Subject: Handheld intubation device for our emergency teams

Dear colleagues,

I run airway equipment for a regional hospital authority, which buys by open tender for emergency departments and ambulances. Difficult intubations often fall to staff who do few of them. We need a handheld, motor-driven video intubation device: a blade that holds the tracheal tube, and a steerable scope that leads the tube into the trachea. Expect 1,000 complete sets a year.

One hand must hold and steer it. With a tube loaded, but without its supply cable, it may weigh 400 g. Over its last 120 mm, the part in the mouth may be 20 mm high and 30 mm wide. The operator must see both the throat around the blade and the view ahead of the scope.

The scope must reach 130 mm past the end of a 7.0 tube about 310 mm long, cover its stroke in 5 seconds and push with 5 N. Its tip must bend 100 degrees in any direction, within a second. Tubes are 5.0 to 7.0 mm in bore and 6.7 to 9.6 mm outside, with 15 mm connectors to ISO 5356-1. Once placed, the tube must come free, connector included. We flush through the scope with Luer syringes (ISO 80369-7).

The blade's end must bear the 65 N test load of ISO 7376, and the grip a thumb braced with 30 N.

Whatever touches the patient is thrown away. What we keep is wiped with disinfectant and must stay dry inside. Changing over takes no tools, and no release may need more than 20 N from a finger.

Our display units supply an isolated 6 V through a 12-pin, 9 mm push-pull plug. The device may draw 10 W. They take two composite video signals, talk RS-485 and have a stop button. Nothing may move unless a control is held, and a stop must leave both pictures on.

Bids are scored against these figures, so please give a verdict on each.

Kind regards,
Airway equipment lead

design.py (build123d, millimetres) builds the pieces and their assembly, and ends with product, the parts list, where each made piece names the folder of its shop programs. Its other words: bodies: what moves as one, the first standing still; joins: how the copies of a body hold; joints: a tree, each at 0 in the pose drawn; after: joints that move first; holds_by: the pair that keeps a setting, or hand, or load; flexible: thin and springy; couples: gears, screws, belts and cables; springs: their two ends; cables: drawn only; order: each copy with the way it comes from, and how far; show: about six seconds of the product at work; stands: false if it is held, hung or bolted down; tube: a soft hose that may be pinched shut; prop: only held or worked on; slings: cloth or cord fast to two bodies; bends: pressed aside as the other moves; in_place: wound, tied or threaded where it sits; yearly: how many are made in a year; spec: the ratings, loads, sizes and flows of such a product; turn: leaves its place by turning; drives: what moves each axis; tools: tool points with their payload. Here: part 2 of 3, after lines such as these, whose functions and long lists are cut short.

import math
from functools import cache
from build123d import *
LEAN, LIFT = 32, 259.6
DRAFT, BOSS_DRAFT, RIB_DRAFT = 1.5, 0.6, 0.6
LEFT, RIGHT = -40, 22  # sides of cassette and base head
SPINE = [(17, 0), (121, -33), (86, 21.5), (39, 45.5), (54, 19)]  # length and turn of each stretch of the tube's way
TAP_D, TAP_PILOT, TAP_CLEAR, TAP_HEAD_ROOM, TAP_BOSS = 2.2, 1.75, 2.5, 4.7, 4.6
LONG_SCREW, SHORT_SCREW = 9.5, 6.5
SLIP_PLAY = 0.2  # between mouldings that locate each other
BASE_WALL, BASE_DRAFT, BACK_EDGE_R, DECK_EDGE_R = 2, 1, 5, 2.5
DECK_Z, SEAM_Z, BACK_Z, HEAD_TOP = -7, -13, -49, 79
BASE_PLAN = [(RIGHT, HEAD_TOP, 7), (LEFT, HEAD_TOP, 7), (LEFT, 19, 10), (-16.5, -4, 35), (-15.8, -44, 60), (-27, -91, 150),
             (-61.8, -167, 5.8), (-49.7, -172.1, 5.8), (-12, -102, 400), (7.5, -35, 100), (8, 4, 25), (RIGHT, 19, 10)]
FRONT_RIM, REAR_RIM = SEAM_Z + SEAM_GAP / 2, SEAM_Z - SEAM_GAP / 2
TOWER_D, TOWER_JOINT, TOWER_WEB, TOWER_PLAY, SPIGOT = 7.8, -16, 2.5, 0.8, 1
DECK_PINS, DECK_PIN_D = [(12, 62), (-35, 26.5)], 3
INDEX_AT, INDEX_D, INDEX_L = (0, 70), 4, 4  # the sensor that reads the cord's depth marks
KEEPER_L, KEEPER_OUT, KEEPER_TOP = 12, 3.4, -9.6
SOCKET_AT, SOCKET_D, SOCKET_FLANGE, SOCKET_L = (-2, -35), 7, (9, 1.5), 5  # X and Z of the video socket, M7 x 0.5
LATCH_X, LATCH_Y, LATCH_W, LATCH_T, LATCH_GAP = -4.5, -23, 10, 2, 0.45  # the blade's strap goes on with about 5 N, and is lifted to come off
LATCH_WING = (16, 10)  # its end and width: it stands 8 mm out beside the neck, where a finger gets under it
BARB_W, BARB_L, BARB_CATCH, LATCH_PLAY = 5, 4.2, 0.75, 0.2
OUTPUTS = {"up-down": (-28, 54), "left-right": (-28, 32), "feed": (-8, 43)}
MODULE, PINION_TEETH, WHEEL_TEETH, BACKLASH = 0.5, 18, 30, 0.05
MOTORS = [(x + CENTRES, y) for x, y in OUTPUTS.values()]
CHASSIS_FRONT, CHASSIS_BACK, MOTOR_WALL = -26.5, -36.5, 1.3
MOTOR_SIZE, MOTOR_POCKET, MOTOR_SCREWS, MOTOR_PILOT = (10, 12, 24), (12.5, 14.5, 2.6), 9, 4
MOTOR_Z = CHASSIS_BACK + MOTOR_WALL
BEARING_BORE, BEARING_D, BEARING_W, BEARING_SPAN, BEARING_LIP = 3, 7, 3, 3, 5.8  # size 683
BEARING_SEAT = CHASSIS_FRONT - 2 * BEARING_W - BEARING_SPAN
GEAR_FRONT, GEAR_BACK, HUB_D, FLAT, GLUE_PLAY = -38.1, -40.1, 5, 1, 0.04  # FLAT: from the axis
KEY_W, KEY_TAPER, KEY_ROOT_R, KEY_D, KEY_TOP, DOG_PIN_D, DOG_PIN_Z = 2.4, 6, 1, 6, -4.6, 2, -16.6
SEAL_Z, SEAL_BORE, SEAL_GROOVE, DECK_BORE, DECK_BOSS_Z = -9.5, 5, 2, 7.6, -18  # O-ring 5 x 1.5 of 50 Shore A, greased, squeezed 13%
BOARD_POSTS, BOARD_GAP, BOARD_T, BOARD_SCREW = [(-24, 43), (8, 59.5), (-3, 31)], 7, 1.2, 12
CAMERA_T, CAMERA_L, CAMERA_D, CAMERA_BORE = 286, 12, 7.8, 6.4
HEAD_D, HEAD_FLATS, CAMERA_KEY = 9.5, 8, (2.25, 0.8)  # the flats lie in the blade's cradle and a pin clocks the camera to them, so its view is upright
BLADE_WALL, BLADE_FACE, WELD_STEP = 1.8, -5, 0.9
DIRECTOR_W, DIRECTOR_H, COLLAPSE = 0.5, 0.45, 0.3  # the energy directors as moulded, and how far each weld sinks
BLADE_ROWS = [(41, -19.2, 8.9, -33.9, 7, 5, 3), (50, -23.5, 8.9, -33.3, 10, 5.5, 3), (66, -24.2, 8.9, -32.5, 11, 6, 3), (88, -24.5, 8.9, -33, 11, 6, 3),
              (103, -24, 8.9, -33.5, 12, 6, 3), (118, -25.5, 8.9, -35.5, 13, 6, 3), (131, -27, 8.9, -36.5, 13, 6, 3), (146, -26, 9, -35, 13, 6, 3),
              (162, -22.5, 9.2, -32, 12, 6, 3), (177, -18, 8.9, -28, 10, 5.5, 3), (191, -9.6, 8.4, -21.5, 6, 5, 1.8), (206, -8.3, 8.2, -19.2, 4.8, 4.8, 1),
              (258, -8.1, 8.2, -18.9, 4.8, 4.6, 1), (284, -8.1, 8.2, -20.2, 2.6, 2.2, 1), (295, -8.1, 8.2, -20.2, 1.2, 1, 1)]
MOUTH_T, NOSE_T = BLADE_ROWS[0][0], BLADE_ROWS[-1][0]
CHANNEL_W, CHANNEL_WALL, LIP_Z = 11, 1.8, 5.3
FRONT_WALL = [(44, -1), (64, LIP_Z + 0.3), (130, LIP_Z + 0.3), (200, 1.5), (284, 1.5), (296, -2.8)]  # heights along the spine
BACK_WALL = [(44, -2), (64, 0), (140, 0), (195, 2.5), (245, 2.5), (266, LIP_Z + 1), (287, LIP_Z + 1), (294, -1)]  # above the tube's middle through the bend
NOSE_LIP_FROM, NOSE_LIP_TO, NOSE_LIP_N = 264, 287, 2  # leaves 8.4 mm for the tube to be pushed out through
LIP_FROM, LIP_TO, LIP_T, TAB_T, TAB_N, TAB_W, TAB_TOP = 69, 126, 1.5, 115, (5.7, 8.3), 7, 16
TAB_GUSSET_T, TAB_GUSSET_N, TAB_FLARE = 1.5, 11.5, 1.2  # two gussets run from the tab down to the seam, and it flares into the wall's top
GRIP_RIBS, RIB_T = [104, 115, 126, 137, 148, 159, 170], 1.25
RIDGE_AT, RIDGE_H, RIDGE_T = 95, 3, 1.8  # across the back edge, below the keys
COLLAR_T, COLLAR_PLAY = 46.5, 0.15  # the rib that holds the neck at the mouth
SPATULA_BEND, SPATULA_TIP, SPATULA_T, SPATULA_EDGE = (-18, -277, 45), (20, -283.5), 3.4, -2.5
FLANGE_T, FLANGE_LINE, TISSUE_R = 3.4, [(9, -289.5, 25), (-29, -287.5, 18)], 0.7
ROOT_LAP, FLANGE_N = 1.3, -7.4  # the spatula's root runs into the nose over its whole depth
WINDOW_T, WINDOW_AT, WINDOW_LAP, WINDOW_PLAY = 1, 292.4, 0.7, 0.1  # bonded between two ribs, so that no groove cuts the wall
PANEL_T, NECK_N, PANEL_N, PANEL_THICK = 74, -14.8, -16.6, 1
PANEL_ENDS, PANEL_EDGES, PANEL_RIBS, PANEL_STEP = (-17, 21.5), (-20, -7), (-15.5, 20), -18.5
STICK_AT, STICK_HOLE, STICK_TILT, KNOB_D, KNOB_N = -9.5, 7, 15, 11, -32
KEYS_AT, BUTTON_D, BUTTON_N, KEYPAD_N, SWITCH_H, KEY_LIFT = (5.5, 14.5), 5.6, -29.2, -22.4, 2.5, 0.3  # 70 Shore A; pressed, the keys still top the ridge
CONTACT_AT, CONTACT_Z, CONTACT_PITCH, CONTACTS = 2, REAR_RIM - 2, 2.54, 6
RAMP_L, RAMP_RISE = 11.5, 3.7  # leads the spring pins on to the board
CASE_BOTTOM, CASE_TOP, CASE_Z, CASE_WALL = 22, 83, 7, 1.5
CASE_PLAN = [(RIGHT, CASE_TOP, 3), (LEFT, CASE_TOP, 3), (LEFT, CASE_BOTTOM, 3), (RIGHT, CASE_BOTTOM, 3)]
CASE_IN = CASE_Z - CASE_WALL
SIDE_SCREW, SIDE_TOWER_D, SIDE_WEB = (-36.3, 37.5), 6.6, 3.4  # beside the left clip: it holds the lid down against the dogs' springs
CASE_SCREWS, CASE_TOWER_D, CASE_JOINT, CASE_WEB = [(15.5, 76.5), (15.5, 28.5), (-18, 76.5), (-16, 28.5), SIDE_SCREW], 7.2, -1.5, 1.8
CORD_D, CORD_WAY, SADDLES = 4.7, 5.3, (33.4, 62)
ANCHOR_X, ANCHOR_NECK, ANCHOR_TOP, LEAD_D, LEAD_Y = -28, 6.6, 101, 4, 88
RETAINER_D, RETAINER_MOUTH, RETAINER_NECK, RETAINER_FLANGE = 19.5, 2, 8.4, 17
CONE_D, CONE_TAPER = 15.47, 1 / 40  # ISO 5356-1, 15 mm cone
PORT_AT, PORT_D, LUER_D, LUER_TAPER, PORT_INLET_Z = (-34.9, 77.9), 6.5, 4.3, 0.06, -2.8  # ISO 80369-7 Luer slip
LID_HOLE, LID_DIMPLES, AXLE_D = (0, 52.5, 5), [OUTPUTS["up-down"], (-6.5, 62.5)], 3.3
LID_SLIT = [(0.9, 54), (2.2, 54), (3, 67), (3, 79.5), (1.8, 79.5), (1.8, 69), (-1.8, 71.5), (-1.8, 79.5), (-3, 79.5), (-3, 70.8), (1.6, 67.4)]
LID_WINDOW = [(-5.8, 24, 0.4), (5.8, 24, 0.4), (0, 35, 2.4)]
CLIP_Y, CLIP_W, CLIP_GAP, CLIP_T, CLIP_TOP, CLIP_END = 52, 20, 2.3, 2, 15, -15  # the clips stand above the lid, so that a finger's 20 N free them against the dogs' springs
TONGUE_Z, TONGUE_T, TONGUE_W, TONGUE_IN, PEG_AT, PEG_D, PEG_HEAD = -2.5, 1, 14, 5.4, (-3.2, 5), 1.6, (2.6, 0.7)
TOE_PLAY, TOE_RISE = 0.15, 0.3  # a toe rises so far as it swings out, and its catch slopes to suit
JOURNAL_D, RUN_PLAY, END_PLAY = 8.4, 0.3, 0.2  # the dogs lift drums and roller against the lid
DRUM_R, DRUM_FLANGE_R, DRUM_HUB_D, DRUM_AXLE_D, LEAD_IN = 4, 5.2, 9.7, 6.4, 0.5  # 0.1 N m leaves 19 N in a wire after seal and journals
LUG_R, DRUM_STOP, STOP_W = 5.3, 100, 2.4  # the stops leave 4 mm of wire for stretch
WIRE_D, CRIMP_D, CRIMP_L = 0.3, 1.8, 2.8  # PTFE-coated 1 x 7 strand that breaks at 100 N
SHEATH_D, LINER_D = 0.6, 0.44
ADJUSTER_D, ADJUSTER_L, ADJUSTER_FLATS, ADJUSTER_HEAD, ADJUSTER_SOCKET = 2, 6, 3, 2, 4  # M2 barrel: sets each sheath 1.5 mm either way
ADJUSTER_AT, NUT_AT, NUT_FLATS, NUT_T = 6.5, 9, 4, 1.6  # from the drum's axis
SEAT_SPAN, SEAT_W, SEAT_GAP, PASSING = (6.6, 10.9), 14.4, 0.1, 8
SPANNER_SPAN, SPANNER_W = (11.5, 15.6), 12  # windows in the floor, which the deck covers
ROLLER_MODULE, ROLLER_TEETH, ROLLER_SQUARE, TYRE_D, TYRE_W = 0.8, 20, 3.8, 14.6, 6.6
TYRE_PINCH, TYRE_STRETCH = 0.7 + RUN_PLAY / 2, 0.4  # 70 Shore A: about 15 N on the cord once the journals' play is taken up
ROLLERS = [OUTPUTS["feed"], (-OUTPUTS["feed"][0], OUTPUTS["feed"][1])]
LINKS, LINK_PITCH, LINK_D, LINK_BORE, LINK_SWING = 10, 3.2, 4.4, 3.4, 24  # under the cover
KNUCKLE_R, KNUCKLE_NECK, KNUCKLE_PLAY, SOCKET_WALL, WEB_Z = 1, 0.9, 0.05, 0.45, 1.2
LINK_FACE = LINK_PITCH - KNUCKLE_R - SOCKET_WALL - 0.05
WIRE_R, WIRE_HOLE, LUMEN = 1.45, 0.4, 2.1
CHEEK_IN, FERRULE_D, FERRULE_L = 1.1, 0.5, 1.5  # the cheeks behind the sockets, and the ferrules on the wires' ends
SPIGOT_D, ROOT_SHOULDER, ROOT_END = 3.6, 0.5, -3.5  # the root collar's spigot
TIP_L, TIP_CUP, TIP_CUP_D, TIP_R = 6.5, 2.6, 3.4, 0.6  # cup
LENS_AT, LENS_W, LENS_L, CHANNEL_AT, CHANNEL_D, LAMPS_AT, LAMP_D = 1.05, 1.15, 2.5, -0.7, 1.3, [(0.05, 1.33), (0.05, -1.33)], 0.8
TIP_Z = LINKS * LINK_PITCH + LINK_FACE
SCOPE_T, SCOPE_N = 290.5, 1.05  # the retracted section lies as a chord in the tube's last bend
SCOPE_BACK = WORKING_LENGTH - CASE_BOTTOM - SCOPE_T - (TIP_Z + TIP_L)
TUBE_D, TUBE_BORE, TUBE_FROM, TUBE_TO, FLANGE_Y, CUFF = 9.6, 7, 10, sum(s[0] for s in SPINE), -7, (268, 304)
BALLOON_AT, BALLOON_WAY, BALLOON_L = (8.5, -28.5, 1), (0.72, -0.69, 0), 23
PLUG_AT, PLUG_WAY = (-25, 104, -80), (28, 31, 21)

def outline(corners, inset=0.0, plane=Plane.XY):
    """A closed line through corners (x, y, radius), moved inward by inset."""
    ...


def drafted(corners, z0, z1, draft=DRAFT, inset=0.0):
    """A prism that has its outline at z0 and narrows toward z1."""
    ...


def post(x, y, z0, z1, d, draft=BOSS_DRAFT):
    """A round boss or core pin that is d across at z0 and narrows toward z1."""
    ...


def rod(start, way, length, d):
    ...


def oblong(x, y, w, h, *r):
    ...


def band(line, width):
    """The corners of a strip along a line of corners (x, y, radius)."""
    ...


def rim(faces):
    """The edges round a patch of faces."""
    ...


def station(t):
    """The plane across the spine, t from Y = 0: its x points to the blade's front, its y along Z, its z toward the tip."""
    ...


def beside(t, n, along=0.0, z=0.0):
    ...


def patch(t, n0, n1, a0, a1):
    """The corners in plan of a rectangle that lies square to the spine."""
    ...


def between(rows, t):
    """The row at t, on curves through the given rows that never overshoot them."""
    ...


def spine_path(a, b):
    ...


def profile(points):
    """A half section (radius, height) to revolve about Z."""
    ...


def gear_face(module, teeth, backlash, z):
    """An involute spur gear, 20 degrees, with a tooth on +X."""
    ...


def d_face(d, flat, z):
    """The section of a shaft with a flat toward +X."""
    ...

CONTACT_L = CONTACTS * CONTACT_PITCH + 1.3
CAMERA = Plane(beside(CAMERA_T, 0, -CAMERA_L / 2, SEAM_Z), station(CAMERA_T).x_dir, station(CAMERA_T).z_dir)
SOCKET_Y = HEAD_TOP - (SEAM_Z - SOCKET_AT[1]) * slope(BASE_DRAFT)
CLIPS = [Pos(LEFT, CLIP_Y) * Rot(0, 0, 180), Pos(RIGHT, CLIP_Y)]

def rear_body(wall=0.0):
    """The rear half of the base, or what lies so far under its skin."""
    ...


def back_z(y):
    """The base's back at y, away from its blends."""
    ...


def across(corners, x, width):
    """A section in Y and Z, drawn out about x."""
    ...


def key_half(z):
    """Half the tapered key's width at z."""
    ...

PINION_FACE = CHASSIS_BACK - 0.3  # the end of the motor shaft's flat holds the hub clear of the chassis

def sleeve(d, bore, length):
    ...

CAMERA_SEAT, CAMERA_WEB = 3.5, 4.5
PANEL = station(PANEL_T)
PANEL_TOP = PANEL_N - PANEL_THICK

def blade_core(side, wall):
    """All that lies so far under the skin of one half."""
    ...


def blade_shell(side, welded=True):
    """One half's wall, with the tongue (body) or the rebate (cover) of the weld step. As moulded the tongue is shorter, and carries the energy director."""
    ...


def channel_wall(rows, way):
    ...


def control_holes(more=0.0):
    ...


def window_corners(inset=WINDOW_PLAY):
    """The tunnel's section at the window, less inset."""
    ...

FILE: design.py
def blade_ribs(side):
    """Ribs that hold the neck at the mouth (and let its spring pins pass), stiffen the grip, hold the control board, cradle the camera head and frame the window."""
    root = BLADE_FACE if side > 0 else -40
    rib = lambda t, n0, n1, at, top, thick=RIB_T: drafted(patch(t, n0, n1, at - thick / 2, at + thick / 2), top, root, -RIB_DRAFT) & blade_core(side, 1.2)
    top = SEAM_Z + (0.2 if side > 0 else -1.2)
    neck = lambda play: drafted(BASE_PLAN, SEAM_Z - 1, BLADE_FACE + 1, 1, -play) if side > 0 else rear_body(-play)
    grip = [rib(COLLAR_T, -30 if side > 0 else -10, 10, 0, top) - neck(COLLAR_PLAY), *(rib(t, -30, -3, 0, top) - neck(0.5) for t in GRIP_RIBS)]
    slot = drafted(patch(PANEL_T, PANEL_TOP - SLIP_PLAY, PANEL_N + 0.05, -30, 30), PANEL_STEP - 0.05, BLADE_FACE - BLADE_WALL - 0.1, 0)
    panel = [rib(PANEL_T, -30, PANEL_N + 0.9, at, -8.5 if side > 0 else PANEL_STEP + 1.5) - slot for at in PANEL_RIBS]
    head = rod(CAMERA.origin, CAMERA.z_dir, CAMERA_L + 2, HEAD_D + 0.6).split(Plane.XY.offset(SEAM_Z + HEAD_FLATS / 2 + 0.15), Keep.BOTTOM)
    cradle = [rib(CAMERA_T, -9, 9, 2, top) - head, rib(WINDOW_AT, -9, 9, -RIB_T / 2 - WINDOW_PLAY, top) - head]
    opening = Solid.extrude(Face(outline(window_corners(WINDOW_LAP), 0, station(WINDOW_AT))), station(WINDOW_AT).z_dir * 4)
    bezel = rib(WINDOW_AT, -9, 9, WINDOW_T + WINDOW_PLAY + 0.45, top, 0.9) - opening
    return [solid for shape in (*grip, *panel, *cradle, bezel) for solid in shape.solids()]


def camera_guides():
    """Ramps on both walls that lead the camera head into its cradle, and two on the face that turn its flat level."""
    r, deep, plane = HEAD_D / 2 + 0.4, CHANNEL_W / 2 + CHANNEL_WALL, station(CAMERA_T)
    walls = [drafted([tuple(beside(CAMERA_T, way * n, along))[:2] for n, along in ((deep, -8), (r, 2), (deep, 2))], SEAM_Z + 0.3, BLADE_FACE - 1, 0) for way in (1, -1)]
    ramp = ((BLADE_FACE - 1.5, -8), (SEAM_Z + HEAD_FLATS / 2 + 0.1, 2), (BLADE_FACE - 1.5, 2))
    return [*walls, *(Solid.extrude(Face(Wire.make_polygon([plane.from_local_coords((n - 0.5, z, along)) for z, along in ramp])), plane.x_dir) for n in (2, -2))]


def pin_ramp():
    """Presses the neck's spring pins in before they reach the control board's end."""
    end, crest = PANEL_ENDS[0] - 0.15, PANEL_N + 0.05
    line = [(crest, PANEL_RIBS[0]), (crest, end - 0.5), (crest - RAMP_RISE, end - RAMP_L)]
    ramp = drafted([tuple(beside(PANEL_T, n, along))[:2] for n, along in (*line, *((n - RIB_T, along) for n, along in line[::-1]))], SEAM_Z - 1.2, -40, -RIB_DRAFT)
    return (ramp & blade_core(-1, 1.2)) - drafted(patch(PANEL_T, crest - 3, crest + 3, end, 0), PANEL_STEP - 0.1, SEAM_Z, -RIB_DRAFT)


def thumb_ridge(z):
    """One half of the ridge, from the seam to z."""
    n, plane = between(BLADE_ROWS, RIDGE_AT)[0], station(RIDGE_AT).offset(-RIDGE_T)
    side_view = outline([(n - RIDGE_H - 0.2, SEAM_Z), (n - RIDGE_H, z, RIDGE_H), (n + 1, z), (n + 1, SEAM_Z)], 0, plane)
    plan = [(*corner, TISSUE_R) for corner in patch(RIDGE_AT, n - RIDGE_H, n + 0.8, -RIDGE_T / 2, RIDGE_T / 2)]
    return drafted(plan, SEAM_Z, 2 * z - SEAM_Z, RIB_DRAFT) & Solid.extrude(Face(side_view), plane.z_dir * 2 * RIDGE_T)


def strap_line(depth):
    """The strap's side view, so far under its inner face: from the cover's back along the neck to its flared end."""
    return [(y, back_z(y) - LATCH_GAP - flare - depth) for y, flare in ((-MOUTH_T - 5, 0), (LATCH_Y + 2.2, 0), (LATCH_Y + 5.5, 1.8))]


def strap_plan():
    """The strap and the wing at its end, seen from behind."""
    (root, _), _, (end, _) = strap_line(0)
    left, right, (tip, width) = LATCH_X - LATCH_W / 2, LATCH_X + LATCH_W / 2, LATCH_WING
    return [(tip, end - 0.1, 4), (left, end - 0.1, 2.5), (left, root + 0.1, 2.5), (right, root + 0.1, 2.5), (right, end - width, 3), (tip, end - width, 4)]


def latch_strap():
    """Its eye drops over the barb on the neck's back; a finger under its wing lifts it off with about 11 N."""
    strap = across([*strap_line(0), *strap_line(LATCH_T)[::-1]], LATCH_X, 3 * LATCH_WING[0]) & drafted(strap_plan(), SEAM_Z, BACK_Z, 0)
    return strap - drafted(oblong(LATCH_X, LATCH_Y - BARB_L / 2, BARB_W + 0.8, BARB_L + 2 * LATCH_PLAY, 0.3), SEAM_Z, BACK_Z, 0)


def thumb_tab():
    """A round-ended rest for the thumb, which rises from the channel's front wall through the lip, so that no weld carries it."""
    (near, far), foot = TAB_N, BLADE_FACE - 0.7
    tab = drafted([(*corner, 1) for corner in patch(TAB_T, near, far, -TAB_W / 2, TAB_W / 2)], foot, TAB_TOP + 1, RIB_DRAFT)
    view = Plane(beside(TAB_T, 0), station(TAB_T).z_dir, -station(TAB_T).x_dir)
    half = TAB_W / 2 + 0.1
    tab &= Solid.extrude(Face(outline([(-half, foot), (half, foot), (half, TAB_TOP, half - 0.1), (-half, TAB_TOP, half - 0.1)], 0, view)), station(TAB_T).x_dir * 2 * far)
    rib = lambda at, n0, n1, thick, z: outline([(*corner, 0.4) for corner in patch(TAB_T, n0, n1, at - thick / 2, at + thick / 2)], 0, Plane.XY.offset(z))
    flare = Solid.make_loft([rib(0, near + 0.15, near + 1.35, TAB_W + 2 * TAB_FLARE, LIP_Z - 0.1), rib(0, near + 0.25, near + 1.25, TAB_W - 1, LIP_Z + 3 * TAB_FLARE)])
    return [tab, flare, *(Solid.make_loft([rib(at, far - 0.6, TAB_GUSSET_N, TAB_GUSSET_T, SEAM_Z), rib(at, near + 0.8, far - 0.3, TAB_GUSSET_T - 0.45, TAB_TOP - 2.5)]) for at in (1.8, -1.8))]


def spatula_lines():
    """The spatula's tongue side and underside, from the blade's nose to its tip."""
    root = lambda n: tuple(beside(NOSE_T, n, -ROOT_LAP))[:2]
    front = BLADE_ROWS[-1][2] + 0.2
    (x, y, r), (tip_x, tip_y) = SPATULA_BEND, SPATULA_TIP
    return [root(front), (x, y, r), (tip_x, tip_y, 1)], [root(front - SPATULA_T), (x - 0.42 * SPATULA_T, y - SPATULA_T + 0.1, r + SPATULA_T), (tip_x - 0.5, tip_y - SPATULA_T, 1)]


def spatula_half(corners, side, z):
    """From the seam out to z, its end round as seen from the tongue, and its outer edges round."""
    x = SPATULA_TIP[0] + 0.2
    nose = Face(outline([(-60, SPATULA_EDGE), (x, SPATULA_EDGE, 9), (x + 0.3, BLADE_ROWS[-1][3] - 1.1, 6), (-60, BLADE_ROWS[-1][3] - 1.1)], 0, Plane.XZ.offset(250)))
    half = (drafted(corners, SEAM_Z, z, BASE_DRAFT) & Solid.extrude(nose, (0, -50, 0))).solid()
    return half.fillet(TISSUE_R, rim(f for f in half.faces() if side * f.normal_at().Z > 0.2))


def flange_room():
    """The open side of the spatula, between its underside and the cover's flange."""
    root, bend, tip = spatula_lines()[1]
    behind = [tuple(beside(NOSE_T, n, along))[:2] for n, along in ((-14, 12), (-14, -3), (BLADE_ROWS[-1][2] - SPATULA_T, -3))]
    return [root, bend, (tip[0] + 6, tip[1] - 1), (tip[0] + 6, tip[1] - 20), *behind]


def spatula_middle():
    return [((a[0] + b[0]) / 2, (a[1] + b[1]) / 2, *b[2:]) for a, b in zip(*spatula_lines())]


def make_blade_body(welded=True):
    """The half with the tube channel: as it is welded, or as moulded, with energy directors on its tongue and along the spatula."""
    upper, lower = spatula_lines()
    with BuildPart() as blade:
        add(blade_shell(1, welded))
        for rows, way in ((FRONT_WALL, 1), (BACK_WALL, -1)):
            add(channel_wall(rows, way).split(Plane.XY.offset(LIP_Z), Keep.BOTTOM))
        add(spatula_half([*upper, *lower[::-1]], 1, 0))
        add([*blade_ribs(1), *camera_guides(), thumb_ridge(BLADE_FACE - 3), *thumb_tab()])
        if not welded:
            root, bend, tip = spatula_middle()
            ends = [tuple(Vector(*end[:2]) + (Vector(*bend[:2]) - Vector(*end[:2])).normalized() * 3)[:2] for end in (root, tip)]
            add(drafted(band([ends[0], bend, ends[1]], DIRECTOR_W), SEAM_Z, SEAM_Z - COLLAPSE, 35))
        add(control_holes(), mode=Mode.SUBTRACT)
    return blade.part


def make_blade_cover():
    """The half with the grip's bulge; its back wall runs on as the spatula's flange."""
    upper, lower = spatula_lines()
    back = BLADE_ROWS[-1][3] + 0.15
    flange = [lower[2], *FLANGE_LINE, tuple(beside(NOSE_T, FLANGE_N, -ROOT_LAP))[:2]]
    with BuildPart() as blade:
        add(spatula_half([*upper, *flange], -1, back) - drafted(flange_room(), SEAM_Z + 1, back + FLANGE_T, BASE_DRAFT))
        add(drafted(patch(NOSE_T, 0, BLADE_ROWS[-1][2] - 0.8, -2, 0.2), SEAM_Z - WELD_STEP - 0.05, SEAM_Z + 1, -2), mode=Mode.SUBTRACT)
        add(blade_shell(-1))
        add([*blade_ribs(-1), pin_ramp(), thumb_ridge(SEAM_Z - 8), latch_strap()])
        add(control_holes(), mode=Mode.SUBTRACT)
    return blade.part


def lip_strip(way, edge, start, end, stretch, welded):
    """A lip on the channel's front (way 1) or back wall, within one stretch of the spine; its skirt locates it for the weld, and as moulded an energy director runs over the wall's middle, between two flash traps."""
    out, middle = CHANNEL_W / 2 + CHANNEL_WALL + 0.1, (CHANNEL_W + CHANNEL_WALL) / 2
    trap = DIRECTOR_H - COLLAPSE
    director = [] if welded else [(middle + k * DIRECTOR_W / 2, LIP_Z + z) for k, z in enumerate((0, trap, -COLLAPSE, trap, 0), -2)]
    section = [(edge, LIP_Z), *director, (out, LIP_Z), (out + 0.1, LIP_Z - 2.5), (out + 1.3, LIP_Z - 2.5), (out + 1.4, LIP_Z), (out + 1.3, LIP_Z + LIP_T, TISSUE_R), (edge + 0.1, LIP_Z + LIP_T, TISSUE_R)]
    length, turn = SPINE[stretch]
    axis = Axis(beside(start, length / math.radians(turn)), (0, 0, math.copysign(1, turn)))
    return Solid.revolve(Face(outline([(way * n, *rest) for n, *rest in section], 0, station(start))), abs(turn) * (end - start) / length, axis)


def make_channel_lip(welded=True):
    """Keeps the tube in its channel until it is pushed out sideways; the thumb tab stands in its notch."""
    half = TAB_W / 2 + TAB_FLARE + SLIP_PLAY
    with BuildPart() as lip:
        add(lip_strip(1, 1, LIP_FROM, LIP_TO, 1, welded))
        add(drafted([(*corner, 0.8) for corner in patch(TAB_T, TAB_N[0] - SLIP_PLAY, TAB_GUSSET_N + 2, -half, half)], LIP_Z - 3, LIP_Z + LIP_T + 1, 0), mode=Mode.SUBTRACT)
    return lip.part


def make_nose_lip(welded=True):
    """The bent tube springs in under it, and so stays aimed along the spatula; its ends meet tissue, and are round."""
    with BuildPart() as lip:
        add(lip_strip(-1, NOSE_LIP_N, NOSE_LIP_FROM, NOSE_LIP_TO, -1, welded))
        ends = [face for face in lip.faces().filter_by(GeomType.PLANE) if abs(face.normal_at().Z) < 0.01]
        fillet([edge for face in ends for edge in face.edges() if edge.center().Z > LIP_Z + 0.1], TISSUE_R - 0.1)
    return lip.part


def make_window():
    with BuildPart() as window:
        extrude(Face(outline(window_corners())), WINDOW_T, dir=(0, 0, 1))
    return window.part


# The control board's own frame: x along the spine, y along Z, z out through the blade's back edge
CONTROLS = Plane(beside(PANEL_T, PANEL_N, 0, SEAM_Z), PANEL.z_dir, -PANEL.x_dir)
PANEL_PLAN = [(a, z - SEAM_Z, 0.6) for a, z in (
    (PANEL_ENDS[1], PANEL_EDGES[1]), (PANEL_ENDS[0], PANEL_EDGES[1]), (PANEL_ENDS[0], PANEL_STEP), (PANEL_RIBS[0] + 0.8, PANEL_STEP),
    (PANEL_RIBS[0] + 0.8, PANEL_EDGES[0]), (PANEL_RIBS[1] - 0.8, PANEL_EDGES[0]), (PANEL_RIBS[1] - 0.8, PANEL_STEP), (PANEL_ENDS[1], PANEL_STEP))]
STICK_SIZE, STICK_PIVOT, STICK_D, STICK_TOP = (9, 9, 4), 3.4, 2, 13


def make_control_board():
    """Carries the joystick and two switches; its back has the pads for the neck's spring pins."""
    with BuildPart() as board:
        extrude(Face(outline(PANEL_PLAN)), PANEL_THICK, dir=(0, 0, 1))
    return board.part


def make_keypad():
    """Two keys, feed in and feed out, on a skirt that stands on the control board."""
    middle, length, top = sum(KEYS_AT) / 2, KEYS_AT[1] - KEYS_AT[0] + 9, PANEL_N - KEYPAD_N
    with BuildPart() as keypad:
        add(drafted(oblong(middle, 0, length, 8.8, 2), PANEL_THICK, top))
        add(drafted(oblong(middle, 0, length, 8.8, 2), PANEL_THICK, top - 0.7, inset=0.9), mode=Mode.SUBTRACT)
        add([post(a, 0, top, PANEL_N - BUTTON_N, BUTTON_D, 2) for a in KEYS_AT])
        fillet(keypad.edges().group_by(Axis.Z)[-1], 0.8)
        add([post(a, 0, top - 0.5, PANEL_THICK + SWITCH_H + KEY_LIFT, 2.6, 3) for a in KEYS_AT])
    return keypad.part


BOOT_TOP, BOOT_T, BOOT_FLANGE = 8.8, 0.55, 1.3  # the wall squeezes the flange by a quarter


def make_joystick_boot():
    """Shuts the stick's hole: the blade's wall pinches its flange on the joystick, and its dome grips the stick."""
    seat, r, grip = PANEL_THICK + STICK_SIZE[2], STICK_HOLE / 2 + 0.05, STICK_D / 2 - 0.05
    outside = [(STICK_SIZE[0] / 2 - 0.1, seat), (STICK_SIZE[0] / 2 - 0.1, seat + BOOT_FLANGE), (r, seat + BOOT_FLANGE), (r - 0.03, BOOT_TOP - 0.4, 1), (grip, BOOT_TOP)]
    with BuildPart() as boot:
        revolve(profile([*outside, (grip, BOOT_TOP - BOOT_T), (r - BOOT_T - 0.05, BOOT_TOP - 0.3 - BOOT_T, 0.5), (r - BOOT_T, seat)]), Axis.Z)
    return boot.part


CAP_TOP = PANEL_N - KNOB_N
CAP_RIM = CAP_TOP - 4.4


def make_joystick_cap():
    with BuildPart() as cap:
        revolve(profile([(0, CAP_TOP - 0.8), (KNOB_D / 2 - 2, CAP_TOP, 2), (KNOB_D / 2 - 0.15, CAP_TOP, 1.2), (KNOB_D / 2, CAP_RIM), (KNOB_D / 2 - 1.2, CAP_RIM), (KNOB_D / 2 - 1.3, CAP_TOP - 1.8),
                         (2.25, CAP_TOP - 2), (2.1, BOOT_TOP + 0.4), (STICK_D / 2 + 0.07, BOOT_TOP + 0.4), (STICK_D / 2 + 0.015, STICK_TOP), (0, STICK_TOP)]), Axis.Z)
    return cap.part


# ---------------------------------------------------------------- Cassette

DRUMS = [OUTPUTS["up-down"], OUTPUTS["left-right"]]
BARREL_D = 2 * DRUM_R - WIRE_D
DRUM_FLANGE, DRUM_SHOULDER, DRUM_BORE = (-2, -0.6), 0.8, 4.2
NUT_POCKET = (NUT_FLATS + SLIP_PLAY, NUT_T + SLIP_PLAY)


def case_body(side, wall=0.0):
    """The lid (side 1) or floor (side -1) as a solid, or what lies so far under its skin."""
    body = drafted(CASE_PLAN, 0, side * (CASE_Z - wall), DRAFT, wall)
    return body.fillet(max(1 - wall, 0.3), body.faces().sort_by(Axis.Z)[-(side > 0)].edges())


def case_ports(more=0.0):
    """Half-round seats in the seam: cord inlet, anchor and retainer."""
    return [rod((0, CASE_TOP - 2, 0), (0, 1, 0), 4, CORD_WAY + 2 * more), rod((ANCHOR_X, CASE_TOP - 2, 0), (0, 1, 0), 4, ANCHOR_NECK + 2 * more),
            rod((0, CASE_BOTTOM + 2, 0), (0, -1, 0), 4, RETAINER_NECK + SLIP_PLAY + 2 * more)]


def saddles(side):
    return [drafted(oblong(0, y, 8.4, 1), 0, side * (CASE_IN + 0.5), -RIB_DRAFT) - rod((0, y - 2, 0), (0, 1, 0), 4, CORD_WAY) for y in SADDLES]


def adjuster_seat(side):
    """The lid's (side 1) or floor's half of the seat for a drum's two adjusters, about the drum's axis; the floor's pockets keep the nuts from turning."""
    (near, far), face = SEAT_SPAN, side * SEAT_GAP
    width, thick = NUT_POCKET
    pockets = [(0, 2 * DRUM_R + width)] if side > 0 else [(DRUM_R, width), (-DRUM_R, width), (0, 2 * DRUM_R - width - 2.2)]
    seat = drafted(oblong(0, (near + far) / 2, SEAT_W, far - near, 0.6), face, side * (CASE_IN + 0.5), -RIB_DRAFT)
    seat -= [drafted(oblong(x, NUT_AT, w, thick), face, side * (CASE_IN + 0.5), RIB_DRAFT) for x, w in pockets]
    if side > 0:
        seat -= drafted(oblong(0, NUT_AT, pockets[0][1], thick + 0.7), face, face + 0.8, 25)
    return seat - [rod((x, near - 1, 0), (0, 1, 0), far - near + 2, ADJUSTER_D + 0.1) for x in (DRUM_R, -DRUM_R)]


def tongue_notches(more=0.0):
    return [side * drafted(oblong(0, 0, 3.6, TONGUE_W + 0.6), TONGUE_Z - TONGUE_T / 2 - 0.05 - more, 0.5, -3, -more) for side in CLIPS]


def make_cassette_floor(staked=True):
    """As it is with the clips staked on, or as moulded, with plain pegs."""
    root = -CASE_IN - 0.5
    with BuildPart() as floor:
        add(case_body(-1))
        add(case_body(-1, CASE_WALL), mode=Mode.SUBTRACT)
        add(saddles(-1))
        # The adjusters' seats and the drums' stops
        add([Pos(x, y) * adjuster_seat(-1) for x, y in DRUMS])
        add([drafted(oblong(x, y + LUG_R + 1.2, STOP_W, 2.4), DRUM_FLANGE[0] - 0.4, root, -RIB_DRAFT) for x, y in DRUMS])
        # Screw towers, each with a recess that centres the lid's boss
        add([post(x, y, CASE_JOINT + SPIGOT, root, SIDE_TOWER_D if (x, y) == SIDE_SCREW else CASE_TOWER_D, -BOSS_DRAFT) for x, y in CASE_SCREWS])
        add([post(x, y, CASE_JOINT - CASE_WEB, -CASE_Z - 1, TAP_HEAD_ROOM, -BOSS_DRAFT) for x, y in CASE_SCREWS], mode=Mode.SUBTRACT)
        add([post(x, y, CASE_JOINT, 0, TAP_BOSS + SLIP_PLAY + 0.1, -3) for x, y in CASE_SCREWS], mode=Mode.SUBTRACT)
        add([post(x, y, 0, -CASE_Z, TAP_CLEAR, 0) for x, y in CASE_SCREWS], mode=Mode.SUBTRACT)
        # Pads and pegs for the clips' tongues
        low, high, (head_d, head_h) = TONGUE_Z - TONGUE_T / 2, TONGUE_Z + TONGUE_T / 2, PEG_HEAD
        for side in CLIPS:
            for y in (PEG_AT[1], -PEG_AT[1]):
                add(side * drafted(oblong(PEG_AT[0] - 0.1, y, 4.2, 2), low, root, -RIB_DRAFT))
                add(side * post(PEG_AT[0], y, low, high, PEG_D, 0))
                add(side * (post(PEG_AT[0], y, high, high + head_h, head_d, 0) if staked else post(PEG_AT[0], y, high, high + head_h * (head_d / PEG_D) ** 2, PEG_D, 0)))
        add([notch - case_body(-1, CASE_WALL) for notch in tongue_notches()], mode=Mode.SUBTRACT)
        add(case_ports(), mode=Mode.SUBTRACT)
        # Journals, holes for the deck's pins and the index sensor's nose, and windows through which a spanner sets the adjusters in the shut case
        with BuildSketch(Plane.XY.offset(-CASE_Z)):
            with Locations(*((x, y + sum(SPANNER_SPAN) / 2) for x, y in DRUMS)):
                RectangleRounded(SPANNER_W, SPANNER_SPAN[1] - SPANNER_SPAN[0], 1)
            with Locations(INDEX_AT):
                Circle(INDEX_D / 2 + 0.3)
            with Locations(*DRUMS, *ROLLERS):
                Circle((JOURNAL_D + RUN_PLAY) / 2)
            with Locations(DECK_PINS[0]):
                Circle((DECK_PIN_D + SLIP_PLAY) / 2)
            with Locations(DECK_PINS[1]):
                SlotCenterToCenter(0.6, DECK_PIN_D + SLIP_PLAY, rotation=37)
        extrude(amount=CASE_WALL, mode=Mode.SUBTRACT)
    return floor.part


def make_cassette_lid():
    root = CASE_IN + 0.5
    with BuildPart() as lid:
        add(case_body(1))
        add(case_body(1, CASE_WALL), mode=Mode.SUBTRACT)
        # Windows over the cord, the rollers' axle holes and the flush port
        with BuildSketch(Plane.XY.offset(CASE_Z)):
            add([Face(outline(LID_SLIT)), Face(outline(LID_WINDOW))])
            with Locations(LID_HOLE[:2]):
                Circle(LID_HOLE[2] / 2)
            with Locations(*ROLLERS):
                Circle((AXLE_D + RUN_PLAY) / 2)
            with Locations(PORT_AT):
                Circle(PORT_D / 2)
        extrude(amount=-CASE_WALL - 0.3, mode=Mode.SUBTRACT)
        add([post(x, y, CASE_Z, CASE_Z - 0.3, 3.6, 45) for x, y in LID_DIMPLES], mode=Mode.SUBTRACT)
        add(saddles(1))
        # Screw bosses, and rings that carry the drums: a chamfer leads a drum in, its end runs on the lid, and the ring's skirt keeps a slack wire on
        add([post(x, y, CASE_JOINT, root, TAP_BOSS, -BOSS_DRAFT) for x, y in CASE_SCREWS])
        add(drafted(oblong(LEFT + CASE_WALL + 0.5, SIDE_SCREW[1], CASE_WALL, SIDE_WEB), 0, root, -RIB_DRAFT))
        add([post(x, y, CASE_JOINT - 1, CASE_IN, TAP_PILOT + 0.08, 0.5) for x, y in CASE_SCREWS], mode=Mode.SUBTRACT)
        mouth = DRUM_SHOULDER + END_PLAY
        ring = post(0, 0, DRUM_FLANGE[1] + WIRE_D / 2, root, 2 * DRUM_FLANGE_R + 0.5, -BOSS_DRAFT) - post(0, 0, mouth, -1, 2 * DRUM_R + 1, -BOSS_DRAFT)
        ring -= [drafted(oblong(0, 6, 16, 10), mouth, -1, -DRAFT), post(0, 0, root + 1, 0, DRUM_AXLE_D + RUN_PLAY - 0.12, -BOSS_DRAFT),
                 post(0, 0, mouth, mouth + 1, DRUM_AXLE_D + RUN_PLAY + LEAD_IN, 30)]
        add([Pos(x, y) * ring for x, y in DRUMS])
        # The adjusters' upper seats, each strutted against its drum's ring
        add([Pos(x, y) * adjuster_seat(1) for x, y in DRUMS])
        add([drafted(oblong(x + dx, y + SEAT_SPAN[0] - 1.2, 1, 3.6), mouth + 0.3, root, -RIB_DRAFT) for x, y in DRUMS for dx in (2.8, -2.8)])
        add(case_ports(), mode=Mode.SUBTRACT)
    return lid.part


def make_clip():
    """A rocker on a springy tongue: pressing its top in by 2.4 mm, with about 7 N against the tongue, lifts its toes off the base's keeper."""
    outside, toe = CLIP_GAP + CLIP_T, FRONT_RIM - TOE_PLAY
    keeper, gap = KEEPER_L / 2 + 0.3, KEEPER_L / 2 - 2.4
    half = [(CLIP_W / 2, CLIP_TOP, 4), (CLIP_W / 2, CLIP_END, 1.5), (gap, CLIP_END, 0.5), (gap, toe), (keeper, toe), (keeper, KEEPER_TOP + 1.6, 0.8)]
    with BuildPart() as clip:
        extrude(Face(outline([*half, *((-c[0], *c[1:]) for c in half[::-1])], 0, Plane.YZ.offset(CLIP_GAP))), CLIP_T, dir=(1, 0, 0))
        with BuildSketch(Plane.YZ.offset(outside)):
            with Locations((0, CLIP_TOP - 2.6), (0, CLIP_TOP - 5.4)):
                SlotOverall(CLIP_W - 6, 1.2)
        extrude(amount=0.5, taper=20)
        # The toes' sloping catch, and their lead-in
        extrude(profile([(CLIP_GAP, toe), (CLIP_GAP, toe - TOE_RISE), (CLIP_GAP + CLIP_T / 2, toe)]), keeper, both=True, mode=Mode.SUBTRACT)
        extrude(profile([(CLIP_GAP, CLIP_END), (CLIP_GAP + 1, CLIP_END), (CLIP_GAP, CLIP_END + 1.7)]), CLIP_W, both=True, mode=Mode.SUBTRACT)
        with BuildSketch(Plane.YZ.offset(CLIP_GAP)):
            with Locations((0, TONGUE_Z)):
                Rectangle(TONGUE_W, TONGUE_T + 0.08)
        extrude(amount=-CLIP_GAP - TONGUE_IN, taper=0.5)
        add([post(PEG_AT[0], y, TONGUE_Z - 1, TONGUE_Z + 1, PEG_D + SLIP_PLAY, 0) for y in (PEG_AT[1], -PEG_AT[1])], mode=Mode.SUBTRACT)
    return clip.part


LEAD_WAY, LEAD_STUB = Vector(0, 0, -1), 9  # square to the cord

def make_anchor():
    """Holds the cord's fixed end, and branches the video lead off it; its axis is Y."""
    inside = CASE_TOP - CASE_WALL - 0.15
    shape = [(ANCHOR_NECK / 2, inside), (ANCHOR_NECK / 2, CASE_TOP + 0.05), (5.4, CASE_TOP + 0.1), (3.7, CASE_TOP + 8, 20), (3, ANCHOR_TOP)]
    with BuildPart() as anchor:
        revolve(Face(outline([(0, inside), *shape, (0, ANCHOR_TOP)])), Axis.Y)
        # A flange that floor and lid keep from turning
        with BuildSketch(Plane.XZ.offset(-inside)):
            RectangleRounded(7, 2 * CASE_IN - 0.1, 0.6)
        extrude(amount=1.3)
        add(Solid.make_cone(3.7, 2.7, LEAD_STUB, Plane((0, LEAD_Y, 0), x_dir=(1, 0, 0), z_dir=LEAD_WAY)))
        add(rod((0, inside - 2, 0), (0, 1, 0), 30, CORD_D), mode=Mode.SUBTRACT)
        add(rod((0, LEAD_Y, 0), LEAD_WAY, LEAD_STUB + 1, LEAD_D), mode=Mode.SUBTRACT)
    return anchor.part


def make_retainer():
    """Takes the tube's connector in a 15 mm cone to ISO 5356-1; its axis is Y."""
    inside, depth = CASE_BOTTOM + CASE_WALL + 0.15, 15
    cone = [(CORD_WAY / 2 + 0.5, inside + 1.4), (CORD_WAY / 2 + 0.05, inside + 0.8), (CORD_WAY / 2 + 0.1, CASE_BOTTOM - 1.8), ((CONE_D - depth * CONE_TAPER) / 2, RETAINER_MOUTH + depth + 1.6, 1),
            ((CONE_D - CONE_TAPER * 0.5) / 2, RETAINER_MOUTH + 0.5), (CONE_D / 2 + 0.4, RETAINER_MOUTH)]
    skin = [(RETAINER_D / 2, RETAINER_MOUTH, 0.5), (RETAINER_D / 2, CASE_BOTTOM - 0.25, 1), (RETAINER_NECK / 2, CASE_BOTTOM - 0.05), (RETAINER_NECK / 2, inside + 1.4)]
    with BuildPart() as retainer:
        # A flange that floor and lid keep from turning, so that a twist frees the connector
        add([drafted(oblong(0, inside + 0.75, RETAINER_FLANGE, 1.5), 0, side * (CASE_IN - 0.05), RIB_DRAFT) for side in (1, -1)])
        add(rod((0, inside - 1, 0), (0, 1, 0), 4, RETAINER_NECK - 1), mode=Mode.SUBTRACT)
        revolve(Face(outline([*cone, *skin])), Axis.Y)
    return retainer.part


def make_flush_port():
    """A female Luer slip cone to ISO 80369-7, with a side inlet for the working channel."""
    floor, shoulder = -CASE_IN + 1.2, CASE_IN - SLIP_PLAY
    with BuildPart() as port:
        # The square body stands in the case's corner, where it can't turn, and the lid holds it down
        add([drafted(oblong(0, 0, 6.7, 6.7, 1.3), floor, z, BOSS_DRAFT) for z in (-CASE_IN, shoulder)])
        add(post(0, 0, shoulder, CASE_Z, PORT_D - SLIP_PLAY))
        add(post(0, 0, CASE_Z, floor, LUER_D, math.degrees(math.atan(LUER_TAPER / 2))), mode=Mode.SUBTRACT)
        add(rod((0, 0, PORT_INLET_Z), (0, -1, 0), 5, CHANNEL_D), mode=Mode.SUBTRACT)
    return port.part


def key_socket(play, floor):
    """The tapered slot for a dog's key, with a lead-in."""
    mouth = -CASE_Z + 0.4
    half = [(key_half(floor) + play / 2, floor), (key_half(mouth) + play / 2, mouth), (key_half(mouth) + play / 2 + 0.4, -CASE_Z)]
    return Pos(0, -KEY_D / 2 - 0.3) * Solid.extrude(profile([*half, *((-x, z) for x, z in half[::-1])]), (0, KEY_D + 0.6, 0))


def journal():
    return post(0, 0, -CASE_IN + END_PLAY, -CASE_Z + 0.1, JOURNAL_D, 0)


def make_drum():
    """Winds one wire of a pair in and pays the other out; from their crimp behind the notch each goes three quarters round."""
    low, high = DRUM_FLANGE
    lug = DRUM_STOP + math.degrees(math.atan2(STOP_W / 2, LUG_R) + math.atan2(0.9, LUG_R))
    notch = [(0.5, 1.2), (0.5, DRUM_R + 0.1, 1), (3.2, DRUM_R - 1), (3.2, 7)]
    with BuildPart() as drum:
        add(post(0, 0, DRUM_SHOULDER, CASE_IN, DRUM_AXLE_D))
        chamfer(drum.edges().sort_by(Axis.Z)[-1], LEAD_IN, 0.4)
        add([post(0, 0, low, high, 2 * DRUM_FLANGE_R, 0), post(0, 0, low, DRUM_SHOULDER, BARREL_D + 0.04), post(0, 0, low, -CASE_IN + END_PLAY, DRUM_HUB_D), journal()])
        add([Rot(0, 0, way * lug) * drafted(oblong(0, LUG_R, 1.8, 1.6), low, -CASE_IN + 0.9, RIB_DRAFT) for way in (1, -1)])
        add(post(0, 0, KEY_TOP + 1.6, CASE_IN, DRUM_BORE, -BOSS_DRAFT), mode=Mode.SUBTRACT)
        add(drafted([*notch, *((-x, *rest) for x, *rest in notch[::-1])], high, CASE_IN, -RIB_DRAFT), mode=Mode.SUBTRACT)
        add(key_socket(0, KEY_TOP + 0.5), mode=Mode.SUBTRACT)
    return drum.part


def make_roller():
    """The driven roller and its mate are alike, and geared to each other."""
    gear_top = -TYRE_W / 2
    with BuildPart() as roller:
        extrude(gear_face(ROLLER_MODULE, ROLLER_TEETH, 0.15, -CASE_IN + END_PLAY), gear_top + CASE_IN - END_PLAY, dir=(0, 0, 1))
        add([journal(), drafted(oblong(0, 0, ROLLER_SQUARE, ROLLER_SQUARE, 0.4), gear_top, CASE_IN, 0.5), post(0, 0, CASE_IN, CASE_Z - 0.6, AXLE_D, 0)])
        # The key bottoms here with play beside it, so that the journals take the pinch
        add(key_socket(RUN_PLAY, KEY_TOP), mode=Mode.SUBTRACT)
    return roller.part


def make_tyre():
    """As moulded: it is stretched over the roller's square, and the cord presses its groove in."""
    with BuildPart() as tyre:
        Cylinder(TYRE_D / 2, TYRE_W)
        Torus(ROLLERS[1][0] + TYRE_PINCH, CORD_D / 2, mode=Mode.SUBTRACT)
        add(drafted(oblong(0, 0, ROLLER_SQUARE - TYRE_STRETCH, ROLLER_SQUARE - TYRE_STRETCH, 0.4), -TYRE_W / 2, TYRE_W / 2, 0.5), mode=Mode.SUBTRACT)
    return tyre.part


# ---------------------------------------------------------------- Bending section and tip

SCOPE = Plane(beside(SCOPE_T, SCOPE_N, SCOPE_BACK), station(SCOPE_T).x_dir, station(SCOPE_T).z_dir)


SOCKET_FLOOR = LINK_BORE / 2 - KNUCKLE_PLAY


def swing_room(half_width):
    """A link's rear, seen along its hinge: room for the link behind, and for a neck or wire of this half width, through the swing."""
    swing, reach = math.radians(LINK_SWING + 1), KNUCKLE_R + SOCKET_WALL
    along = math.sqrt(reach ** 2 - half_width ** 2)
    half = [(3, -3), (3, (LINK_FACE - LINK_PITCH + 3 * math.sin(swing)) / math.cos(swing)),
            (along * math.sin(swing) + half_width * math.cos(swing), half_width * math.sin(swing) - along * math.cos(swing)), (half_width / math.cos(swing), 0)]
    return [*half, *((-x, y) for x, y in half[::-1])]


def knuckled_ring(rear):
    """What a link shares with the root collar: from rear to the web, with its lumen and wire eyes, and two knuckles about Y, flat inside."""
    with BuildPart() as ring:
        add(post(0, 0, rear, LINK_PITCH + 2 * KNUCKLE_R, LINK_D, 0))
        with BuildSketch(Plane.XZ):
            with Locations((0, LINK_FACE)):
                Rectangle(6, 5, align=(Align.CENTER, Align.MIN))
                Rectangle(KNUCKLE_NECK, 1, align=(Align.CENTER, Align.MIN), mode=Mode.SUBTRACT)
            with Locations((0, LINK_PITCH)):
                Circle(KNUCKLE_R, mode=Mode.SUBTRACT)
        extrude(amount=LINK_D, both=True, mode=Mode.SUBTRACT)
        with Locations((0, 0, LINK_FACE)):
            Box(LINK_D, LINK_BORE, 5, align=(Align.CENTER, Align.CENTER, Align.MIN), mode=Mode.SUBTRACT)
        with BuildSketch(Plane.XY.offset(rear)):
            RectangleRounded(LUMEN, LUMEN, 0.6)
            with PolarLocations(WIRE_R, 4):
                Circle(WIRE_HOLE / 2)
        extrude(amount=LINK_FACE - rear, mode=Mode.SUBTRACT)
    return ring.part


def make_link(staked=True):
    """One vertebra. The knuckles of the link behind lie in its sockets, whose floors hold them along the hinge; the sockets are moulded open, and their lips staked shut."""
    groove, r = WIRE_HOLE / 2 + 0.05, KNUCKLE_R + KNUCKLE_PLAY
    with BuildPart() as link:
        add(knuckled_ring(-LINK_PITCH / 2))
        with BuildSketch(Plane.XY.offset(WEB_Z)):
            Circle(LINK_BORE / 2)
            Rectangle(2 * CHEEK_IN, LINK_D, mode=Mode.INTERSECT)
            Rectangle(2 * SOCKET_FLOOR + 0.04, 2 * groove)
        extrude(amount=-LINK_PITCH, mode=Mode.SUBTRACT)
        extrude(Face(outline(swing_room(groove), 0, Plane.YZ)), LINK_D, both=True, mode=Mode.SUBTRACT)
        for side in (1, -1):
            with BuildSketch(Plane.YZ.offset(side * SOCKET_FLOOR)):
                Circle(r)
                add(Face(outline(swing_room(KNUCKLE_NECK / 2 + 0.02))))
                if not staked:
                    Rectangle(2 * KNUCKLE_R + 0.02, 2, align=(Align.CENTER, Align.MAX))
            extrude(amount=1, dir=(side, 0, 0), mode=Mode.SUBTRACT)
    return link.part


def make_root_collar():
    """Joins the links to the cord: the four sheaths are brazed along its slots, and the cord's jacket is bonded over its spigot."""
    with BuildPart() as collar:
        add(post(0, 0, ROOT_SHOULDER, ROOT_END, SPIGOT_D))
        with BuildSketch(Plane.XY.offset(ROOT_SHOULDER)):
            RectangleRounded(LUMEN, LUMEN, 0.6)
            Rectangle(LINK_D, SHEATH_D + 0.05)
            Rectangle(SHEATH_D + 0.05, LINK_D)
        extrude(amount=ROOT_END - ROOT_SHOULDER, mode=Mode.SUBTRACT)
        add(knuckled_ring(ROOT_SHOULDER))
    return collar.part


TIP_SLOT = 2 * KNUCKLE_R + 0.1
TIP_HOLES = [((CHANNEL_AT, 0), CHANNEL_D), *((at, LAMP_D) for at in LAMPS_AT)]
TIP_SKIN = [(LINK_D / 2, 0), (LINK_D / 2, TIP_CUP + 1), (CORD_D / 2, TIP_CUP + 1)]


def make_tip():
    """A round-nosed cap. Its slot takes the last link's knuckles and its square pocket the camera, which clocks its view to the bends;
    each lamp is potted flush in a hole of its own, so that no light crosses to the lens."""
    with BuildPart() as tip:
        revolve(profile([(TIP_CUP_D / 2, 0), *TIP_SKIN, (CORD_D / 2, TIP_L, TIP_R), (0, TIP_L), (0, TIP_CUP), (TIP_CUP_D / 2, TIP_CUP)]), Axis.Z)
        Box(TIP_SLOT, CORD_D, 2 * TIP_CUP, mode=Mode.SUBTRACT)
        add([drafted(oblong(LENS_AT, 0, LENS_W, LENS_W), TIP_CUP, TIP_L, 0), *(post(*at, TIP_CUP, TIP_L, d, 0) for at, d in TIP_HOLES)], mode=Mode.SUBTRACT)
    return tip.part


# ---------------------------------------------------------------- Bought parts

def revolved(points):
    with BuildPart() as part:
        revolve(profile(points), Axis.Z)
    return part.part


def pan_screw(d, length, head_d, head_h, point=0.0):
    tip = [(0.2, -length), (d / 2, point - length)] if point else [(0.38 * d, -length), (d / 2, 0.12 * d - length)]
    with BuildPart() as screw:
        revolve(profile([(0, -length), *tip, (d / 2, 0), (head_d / 2, 0), (head_d / 2, head_h, 0.55 * head_h), (0, head_h)]), Axis.Z)
        with BuildSketch(Plane.XY.offset(head_h)):
            Rectangle(0.55 * head_d, 0.12 * head_d)
            Rectangle(0.12 * head_d, 0.55 * head_d)
        extrude(amount=-0.55 * head_h, mode=Mode.SUBTRACT)
    return screw.part


def make_motor():
    """Spur gearbox in front, flatted can behind, two solder tags."""
    width, height, length = MOTOR_SIZE
    with BuildPart() as motor:
        with BuildSketch():
            Circle(height / 2)
            Rectangle(width, height, mode=Mode.INTERSECT)
        extrude(amount=length)
        with BuildSketch():
            RectangleRounded(width, height, 1)
        extrude(amount=9)
        add([post(0, 0, 0, -0.7, MOTOR_PILOT, 0), *(drafted(oblong(0, y, 1.5, 0.4), length, length + 1.2, 0) for y in (4, -4))])
        add([post(0, 0, -1, 3, BEARING_BORE + 0.06, 0), *(post(0, y / 2, 0, 2.5, 1.6, 0) for y in (MOTOR_SCREWS, -MOTOR_SCREWS))], mode=Mode.SUBTRACT)
    return motor.part


def make_motor_shaft():
    with BuildPart() as shaft:
        add(post(0, 0, MOTOR_Z + 3, PINION_FACE, BEARING_BORE, 0))
        extrude(d_face(BEARING_BORE, FLAT, GEAR_BACK), PINION_FACE - GEAR_BACK, dir=(0, 0, 1))
    return shaft.part


def make_o_ring():
    with BuildPart() as ring:
        Torus(SEAL_BORE / 2 + 0.75, 0.75)
    return ring.part


def make_nut(flats, d, thick):
    """Its flats face X."""
    with BuildPart() as nut:
        with BuildSketch():
            RegularPolygon(flats / 2, 6, major_radius=False, rotation=30)
            Circle(d / 2, mode=Mode.SUBTRACT)
        extrude(amount=thick)
    return nut.part


def make_adjuster():
    """The sheath's end lies loose in its socket, so that it turns without twisting the sheath; liner and wire pass on through it."""
    with BuildPart() as adjuster:
        add([post(0, 0, 0, ADJUSTER_L, ADJUSTER_D, 0), Pos(0, 0, ADJUSTER_L) * make_nut(ADJUSTER_FLATS, LINER_D, ADJUSTER_HEAD)])
        with Locations((0, 0, ADJUSTER_L + ADJUSTER_HEAD)):
            CounterBoreHole(LINER_D / 2 + 0.03, SHEATH_D / 2 + 0.03, ADJUSTER_SOCKET)
    return adjuster.part


def make_baton_camera():
    with BuildPart() as module:
        add([post(0, 0, CAMERA_WEB, CAMERA_L - 0.8, CAMERA_BORE - 0.1, 0), post(0, CAMERA_KEY[0], CAMERA_WEB, CAMERA_SEAT + 0.2, CAMERA_KEY[1] - 0.05, 0)])
    return module.part


def make_contact_block():
    """Six spring pins in a sealed body; in the control board's frame."""
    with BuildPart() as block:
        with Locations((CONTACT_AT, CONTACT_Z - SEAM_Z, PANEL_N - NECK_N + 0.1)):
            Box(CONTACT_L, 4, 4.5, align=(Align.CENTER, Align.CENTER, Align.MAX))
            with GridLocations(CONTACT_PITCH, 0, CONTACTS, 1):
                Cylinder(0.45, NECK_N - PANEL_N - 0.1, align=(Align.CENTER, Align.CENTER, Align.MIN))
    return block.part


def make_joystick():
    with BuildPart() as case:
        with Locations((0, 0, PANEL_THICK)):
            Box(*STICK_SIZE, align=(Align.CENTER, Align.CENTER, Align.MIN))
        with Locations((0, 0, STICK_PIVOT)):
            Sphere(1.85, mode=Mode.SUBTRACT)
        add(post(0, 0, STICK_PIVOT, STICK_PIVOT + 3, 2.2, -STICK_TILT - 8), mode=Mode.SUBTRACT)
    return case.part


def make_joystick_stick():
    with BuildPart() as stick:
        with Locations((0, 0, STICK_PIVOT)):
            Sphere(1.8)
        add(post(0, 0, STICK_PIVOT, STICK_TOP, STICK_D, 0))
    return stick.part


PLUG_KEY, PLUG_DEPTH, PLUG_NOSE = Pos(0, SOCKET_FLANGE[1], 0) * Rot(90, 0, 0), 5, (4.4, 1.6)  # the nose's diameter and flat
PLUG_HEAD, PLUG_OUTLET, PLUG_BARB = (8, 6), 8, 0.4
PLUG_AXIS, BARB_Y = SOCKET_FLANGE[1] + PLUG_HEAD[1] / 2, SOCKET_FLANGE[1] - PLUG_DEPTH + 1.2


def make_video_plug():
    """An overmoulded angle plug. Its keyed nose is guided over 5 mm, and two fingers latch in the socket until its head is pulled; its axis is Y."""
    (d, flat), face = PLUG_NOSE, SOCKET_FLANGE[1]
    barb = [(d / 2 - 0.3, BARB_Y), (d / 2 + PLUG_BARB, BARB_Y), (d / 2 + PLUG_BARB, BARB_Y - 0.3), (d / 2 - 0.3, face - PLUG_DEPTH)]
    with BuildPart() as plug:
        revolve(Face(outline([(0, face), (PLUG_HEAD[0] / 2, face), (PLUG_HEAD[0] / 2, face + PLUG_HEAD[1], 1.5), (0, face + PLUG_HEAD[1])])), Axis.Y)
        add(rod((0, PLUG_AXIS, 0), (-1, 0, 0), PLUG_OUTLET, LEAD_D + 1))
        extrude(PLUG_KEY * d_face(d, flat, 0), PLUG_DEPTH, dir=(0, -1, 0))
        add(Solid.revolve(Face(outline(barb)), 360, Axis.Y) & Solid.make_box(1.4, 20, 20, Plane((-0.7, -10, -10))))
        add(rod((0, face, 0), (0, -1, 0), PLUG_DEPTH, 2.8), mode=Mode.SUBTRACT)
        with Locations(*((x, face - PLUG_DEPTH, 0) for x in (0.8, -0.8))):
            Box(0.2, 2 * PLUG_DEPTH - 1, 10, mode=Mode.SUBTRACT)
    return plug.part


def make_video_socket():
    (d, flat), (flange_d, face) = PLUG_NOSE, SOCKET_FLANGE
    with BuildPart() as socket:
        revolve(Face(outline([(0, -SOCKET_L), (SOCKET_D / 2, -SOCKET_L), (SOCKET_D / 2, 0), (flange_d / 2, 0), (flange_d / 2, face, 0.5), (0, face)])), Axis.Y)
        extrude(PLUG_KEY * d_face(d + 0.1, flat + 0.05, 0), PLUG_DEPTH + 0.2, dir=(0, -1, 0), mode=Mode.SUBTRACT)
        add(rod((0, BARB_Y + 0.05, 0), (0, -1, 0), 1.3, d + 2 * PLUG_BARB + 0.1), mode=Mode.SUBTRACT)
        add(Solid.make_cone(d / 2 + 0.6, d / 2 - 0.7, 1.6, Plane((0, face, 0), z_dir=(0, -1, 0))), mode=Mode.SUBTRACT)
    return socket.part


def make_tracheal_tube():
    end = station(TUBE_TO)
    with BuildPart() as tube:
        with BuildSketch(station(TUBE_FROM)):
            Circle(TUBE_D / 2)
            Circle(TUBE_BORE / 2, mode=Mode.SUBTRACT)
        sweep(path=spine_path(TUBE_FROM, TUBE_TO))
        # Bevel and Murphy eye
        extrude(Face(outline([tuple(beside(TUBE_TO, n, a))[:2] for n, a in ((-4, 0.1), (6, -8), (7, 3), (-4, 3))])), TUBE_D, both=True, mode=Mode.SUBTRACT)
        with BuildSketch(Plane(beside(TUBE_TO - 9, -0.5), end.z_dir, (0, 0, 1))):
            SlotOverall(6, 3.4)
        extrude(amount=TUBE_D, mode=Mode.SUBTRACT)
    return tube.part


def make_cuff():
    with BuildPart() as cuff:
        with BuildSketch(station(CUFF[0])):
            Circle(TUBE_D / 2 + 0.2)
            Circle(TUBE_D / 2, mode=Mode.SUBTRACT)
        sweep(path=spine_path(*CUFF))
    return cuff.part


def make_tube_connector():
    """A male 15 mm cone to ISO 5356-1 with a winged flange; its axis is Y."""
    radius = lambda y: (CONE_D + (RETAINER_MOUTH - y) * CONE_TAPER) / 2
    with BuildPart() as connector:
        revolve(Face(outline([(6.2, 12), (radius(12), 12), (radius(FLANGE_Y), FLANGE_Y), (TUBE_BORE / 2, FLANGE_Y), (TUBE_BORE / 2, -16), (2.9, -16), (2.9, -6), (6.2, -3)])), Axis.Y)
        with BuildSketch(Plane.XZ.offset(-FLANGE_Y)):
            Ellipse(14.5, 7.9)
            Rectangle(30, 13.4, mode=Mode.INTERSECT)
            Circle(7.9)
            Circle(TUBE_BORE / 2, mode=Mode.SUBTRACT)
        extrude(amount=TUBE_FROM + FLANGE_Y)
    return connector.part



HELD = Pos(0, 0, LIFT) * Rot(0, -LEAN, 0) * Rot(90, 0, 0)


def at(*point):
    return [round(v, 3) for v in (HELD * Pos(Vector(*point))).position]


def way(*vector):
    return [round(v, 5) for v in ((HELD * Pos(Vector(*vector).normalized())).position - HELD.position)]


if __name__ == "__main__":
    outputs = [HELD * Pos(x, y) for x, y in OUTPUTS.values()]
    motors = [HELD * Pos(x, y) for x, y in MOTORS]
    mesh = Rot(0, 0, 180 / PINION_TEETH)
    down = Rot(180, 0, 0)
    bearings = [place * Pos(0, 0, z) for place in outputs for z in (CHASSIS_FRONT - BEARING_W, BEARING_SEAT)]
    rollers = [HELD * Pos(x, y) * Rot(0, 0, k * 180 / ROLLER_TEETH) for k, (x, y) in enumerate(ROLLERS)]
    controls, scope, camera = HELD * CONTROLS.location, HELD * SCOPE.location, HELD * CAMERA.location
    stick, tip = controls * Pos(STICK_AT, 0), scope * Pos(0, 0, TIP_Z)
    socket = HELD * Pos(SOCKET_AT[0], SOCKET_Y, SOCKET_AT[1]) * Rot(-BASE_DRAFT, 0, 0)
    balloon, plug = HELD * Plane(BALLOON_AT, z_dir=BALLOON_WAY).location, HELD * Plane(PLUG_AT, z_dir=PLUG_WAY).location

    long_screw, short_screw = (pan_screw(TAP_D, length, 4.2, 1.8, 1.75) for length in (LONG_SCREW, SHORT_SCREW))
    motor_screw, board_screw = pan_screw(1.6, 3, 3.2, 1.3), pan_screw(2, BOARD_SCREW, 4, 1.6)
    inner_ring = sleeve(4.3, BEARING_BORE, BEARING_W)
    outer_ring = revolved([(2.9, 0), (BEARING_D / 2, 0), (BEARING_D / 2, BEARING_W), (2.9, BEARING_W), (2.9, 2.7), (2.2, 2.7), (2.2, 0.3), (2.9, 0.3)])
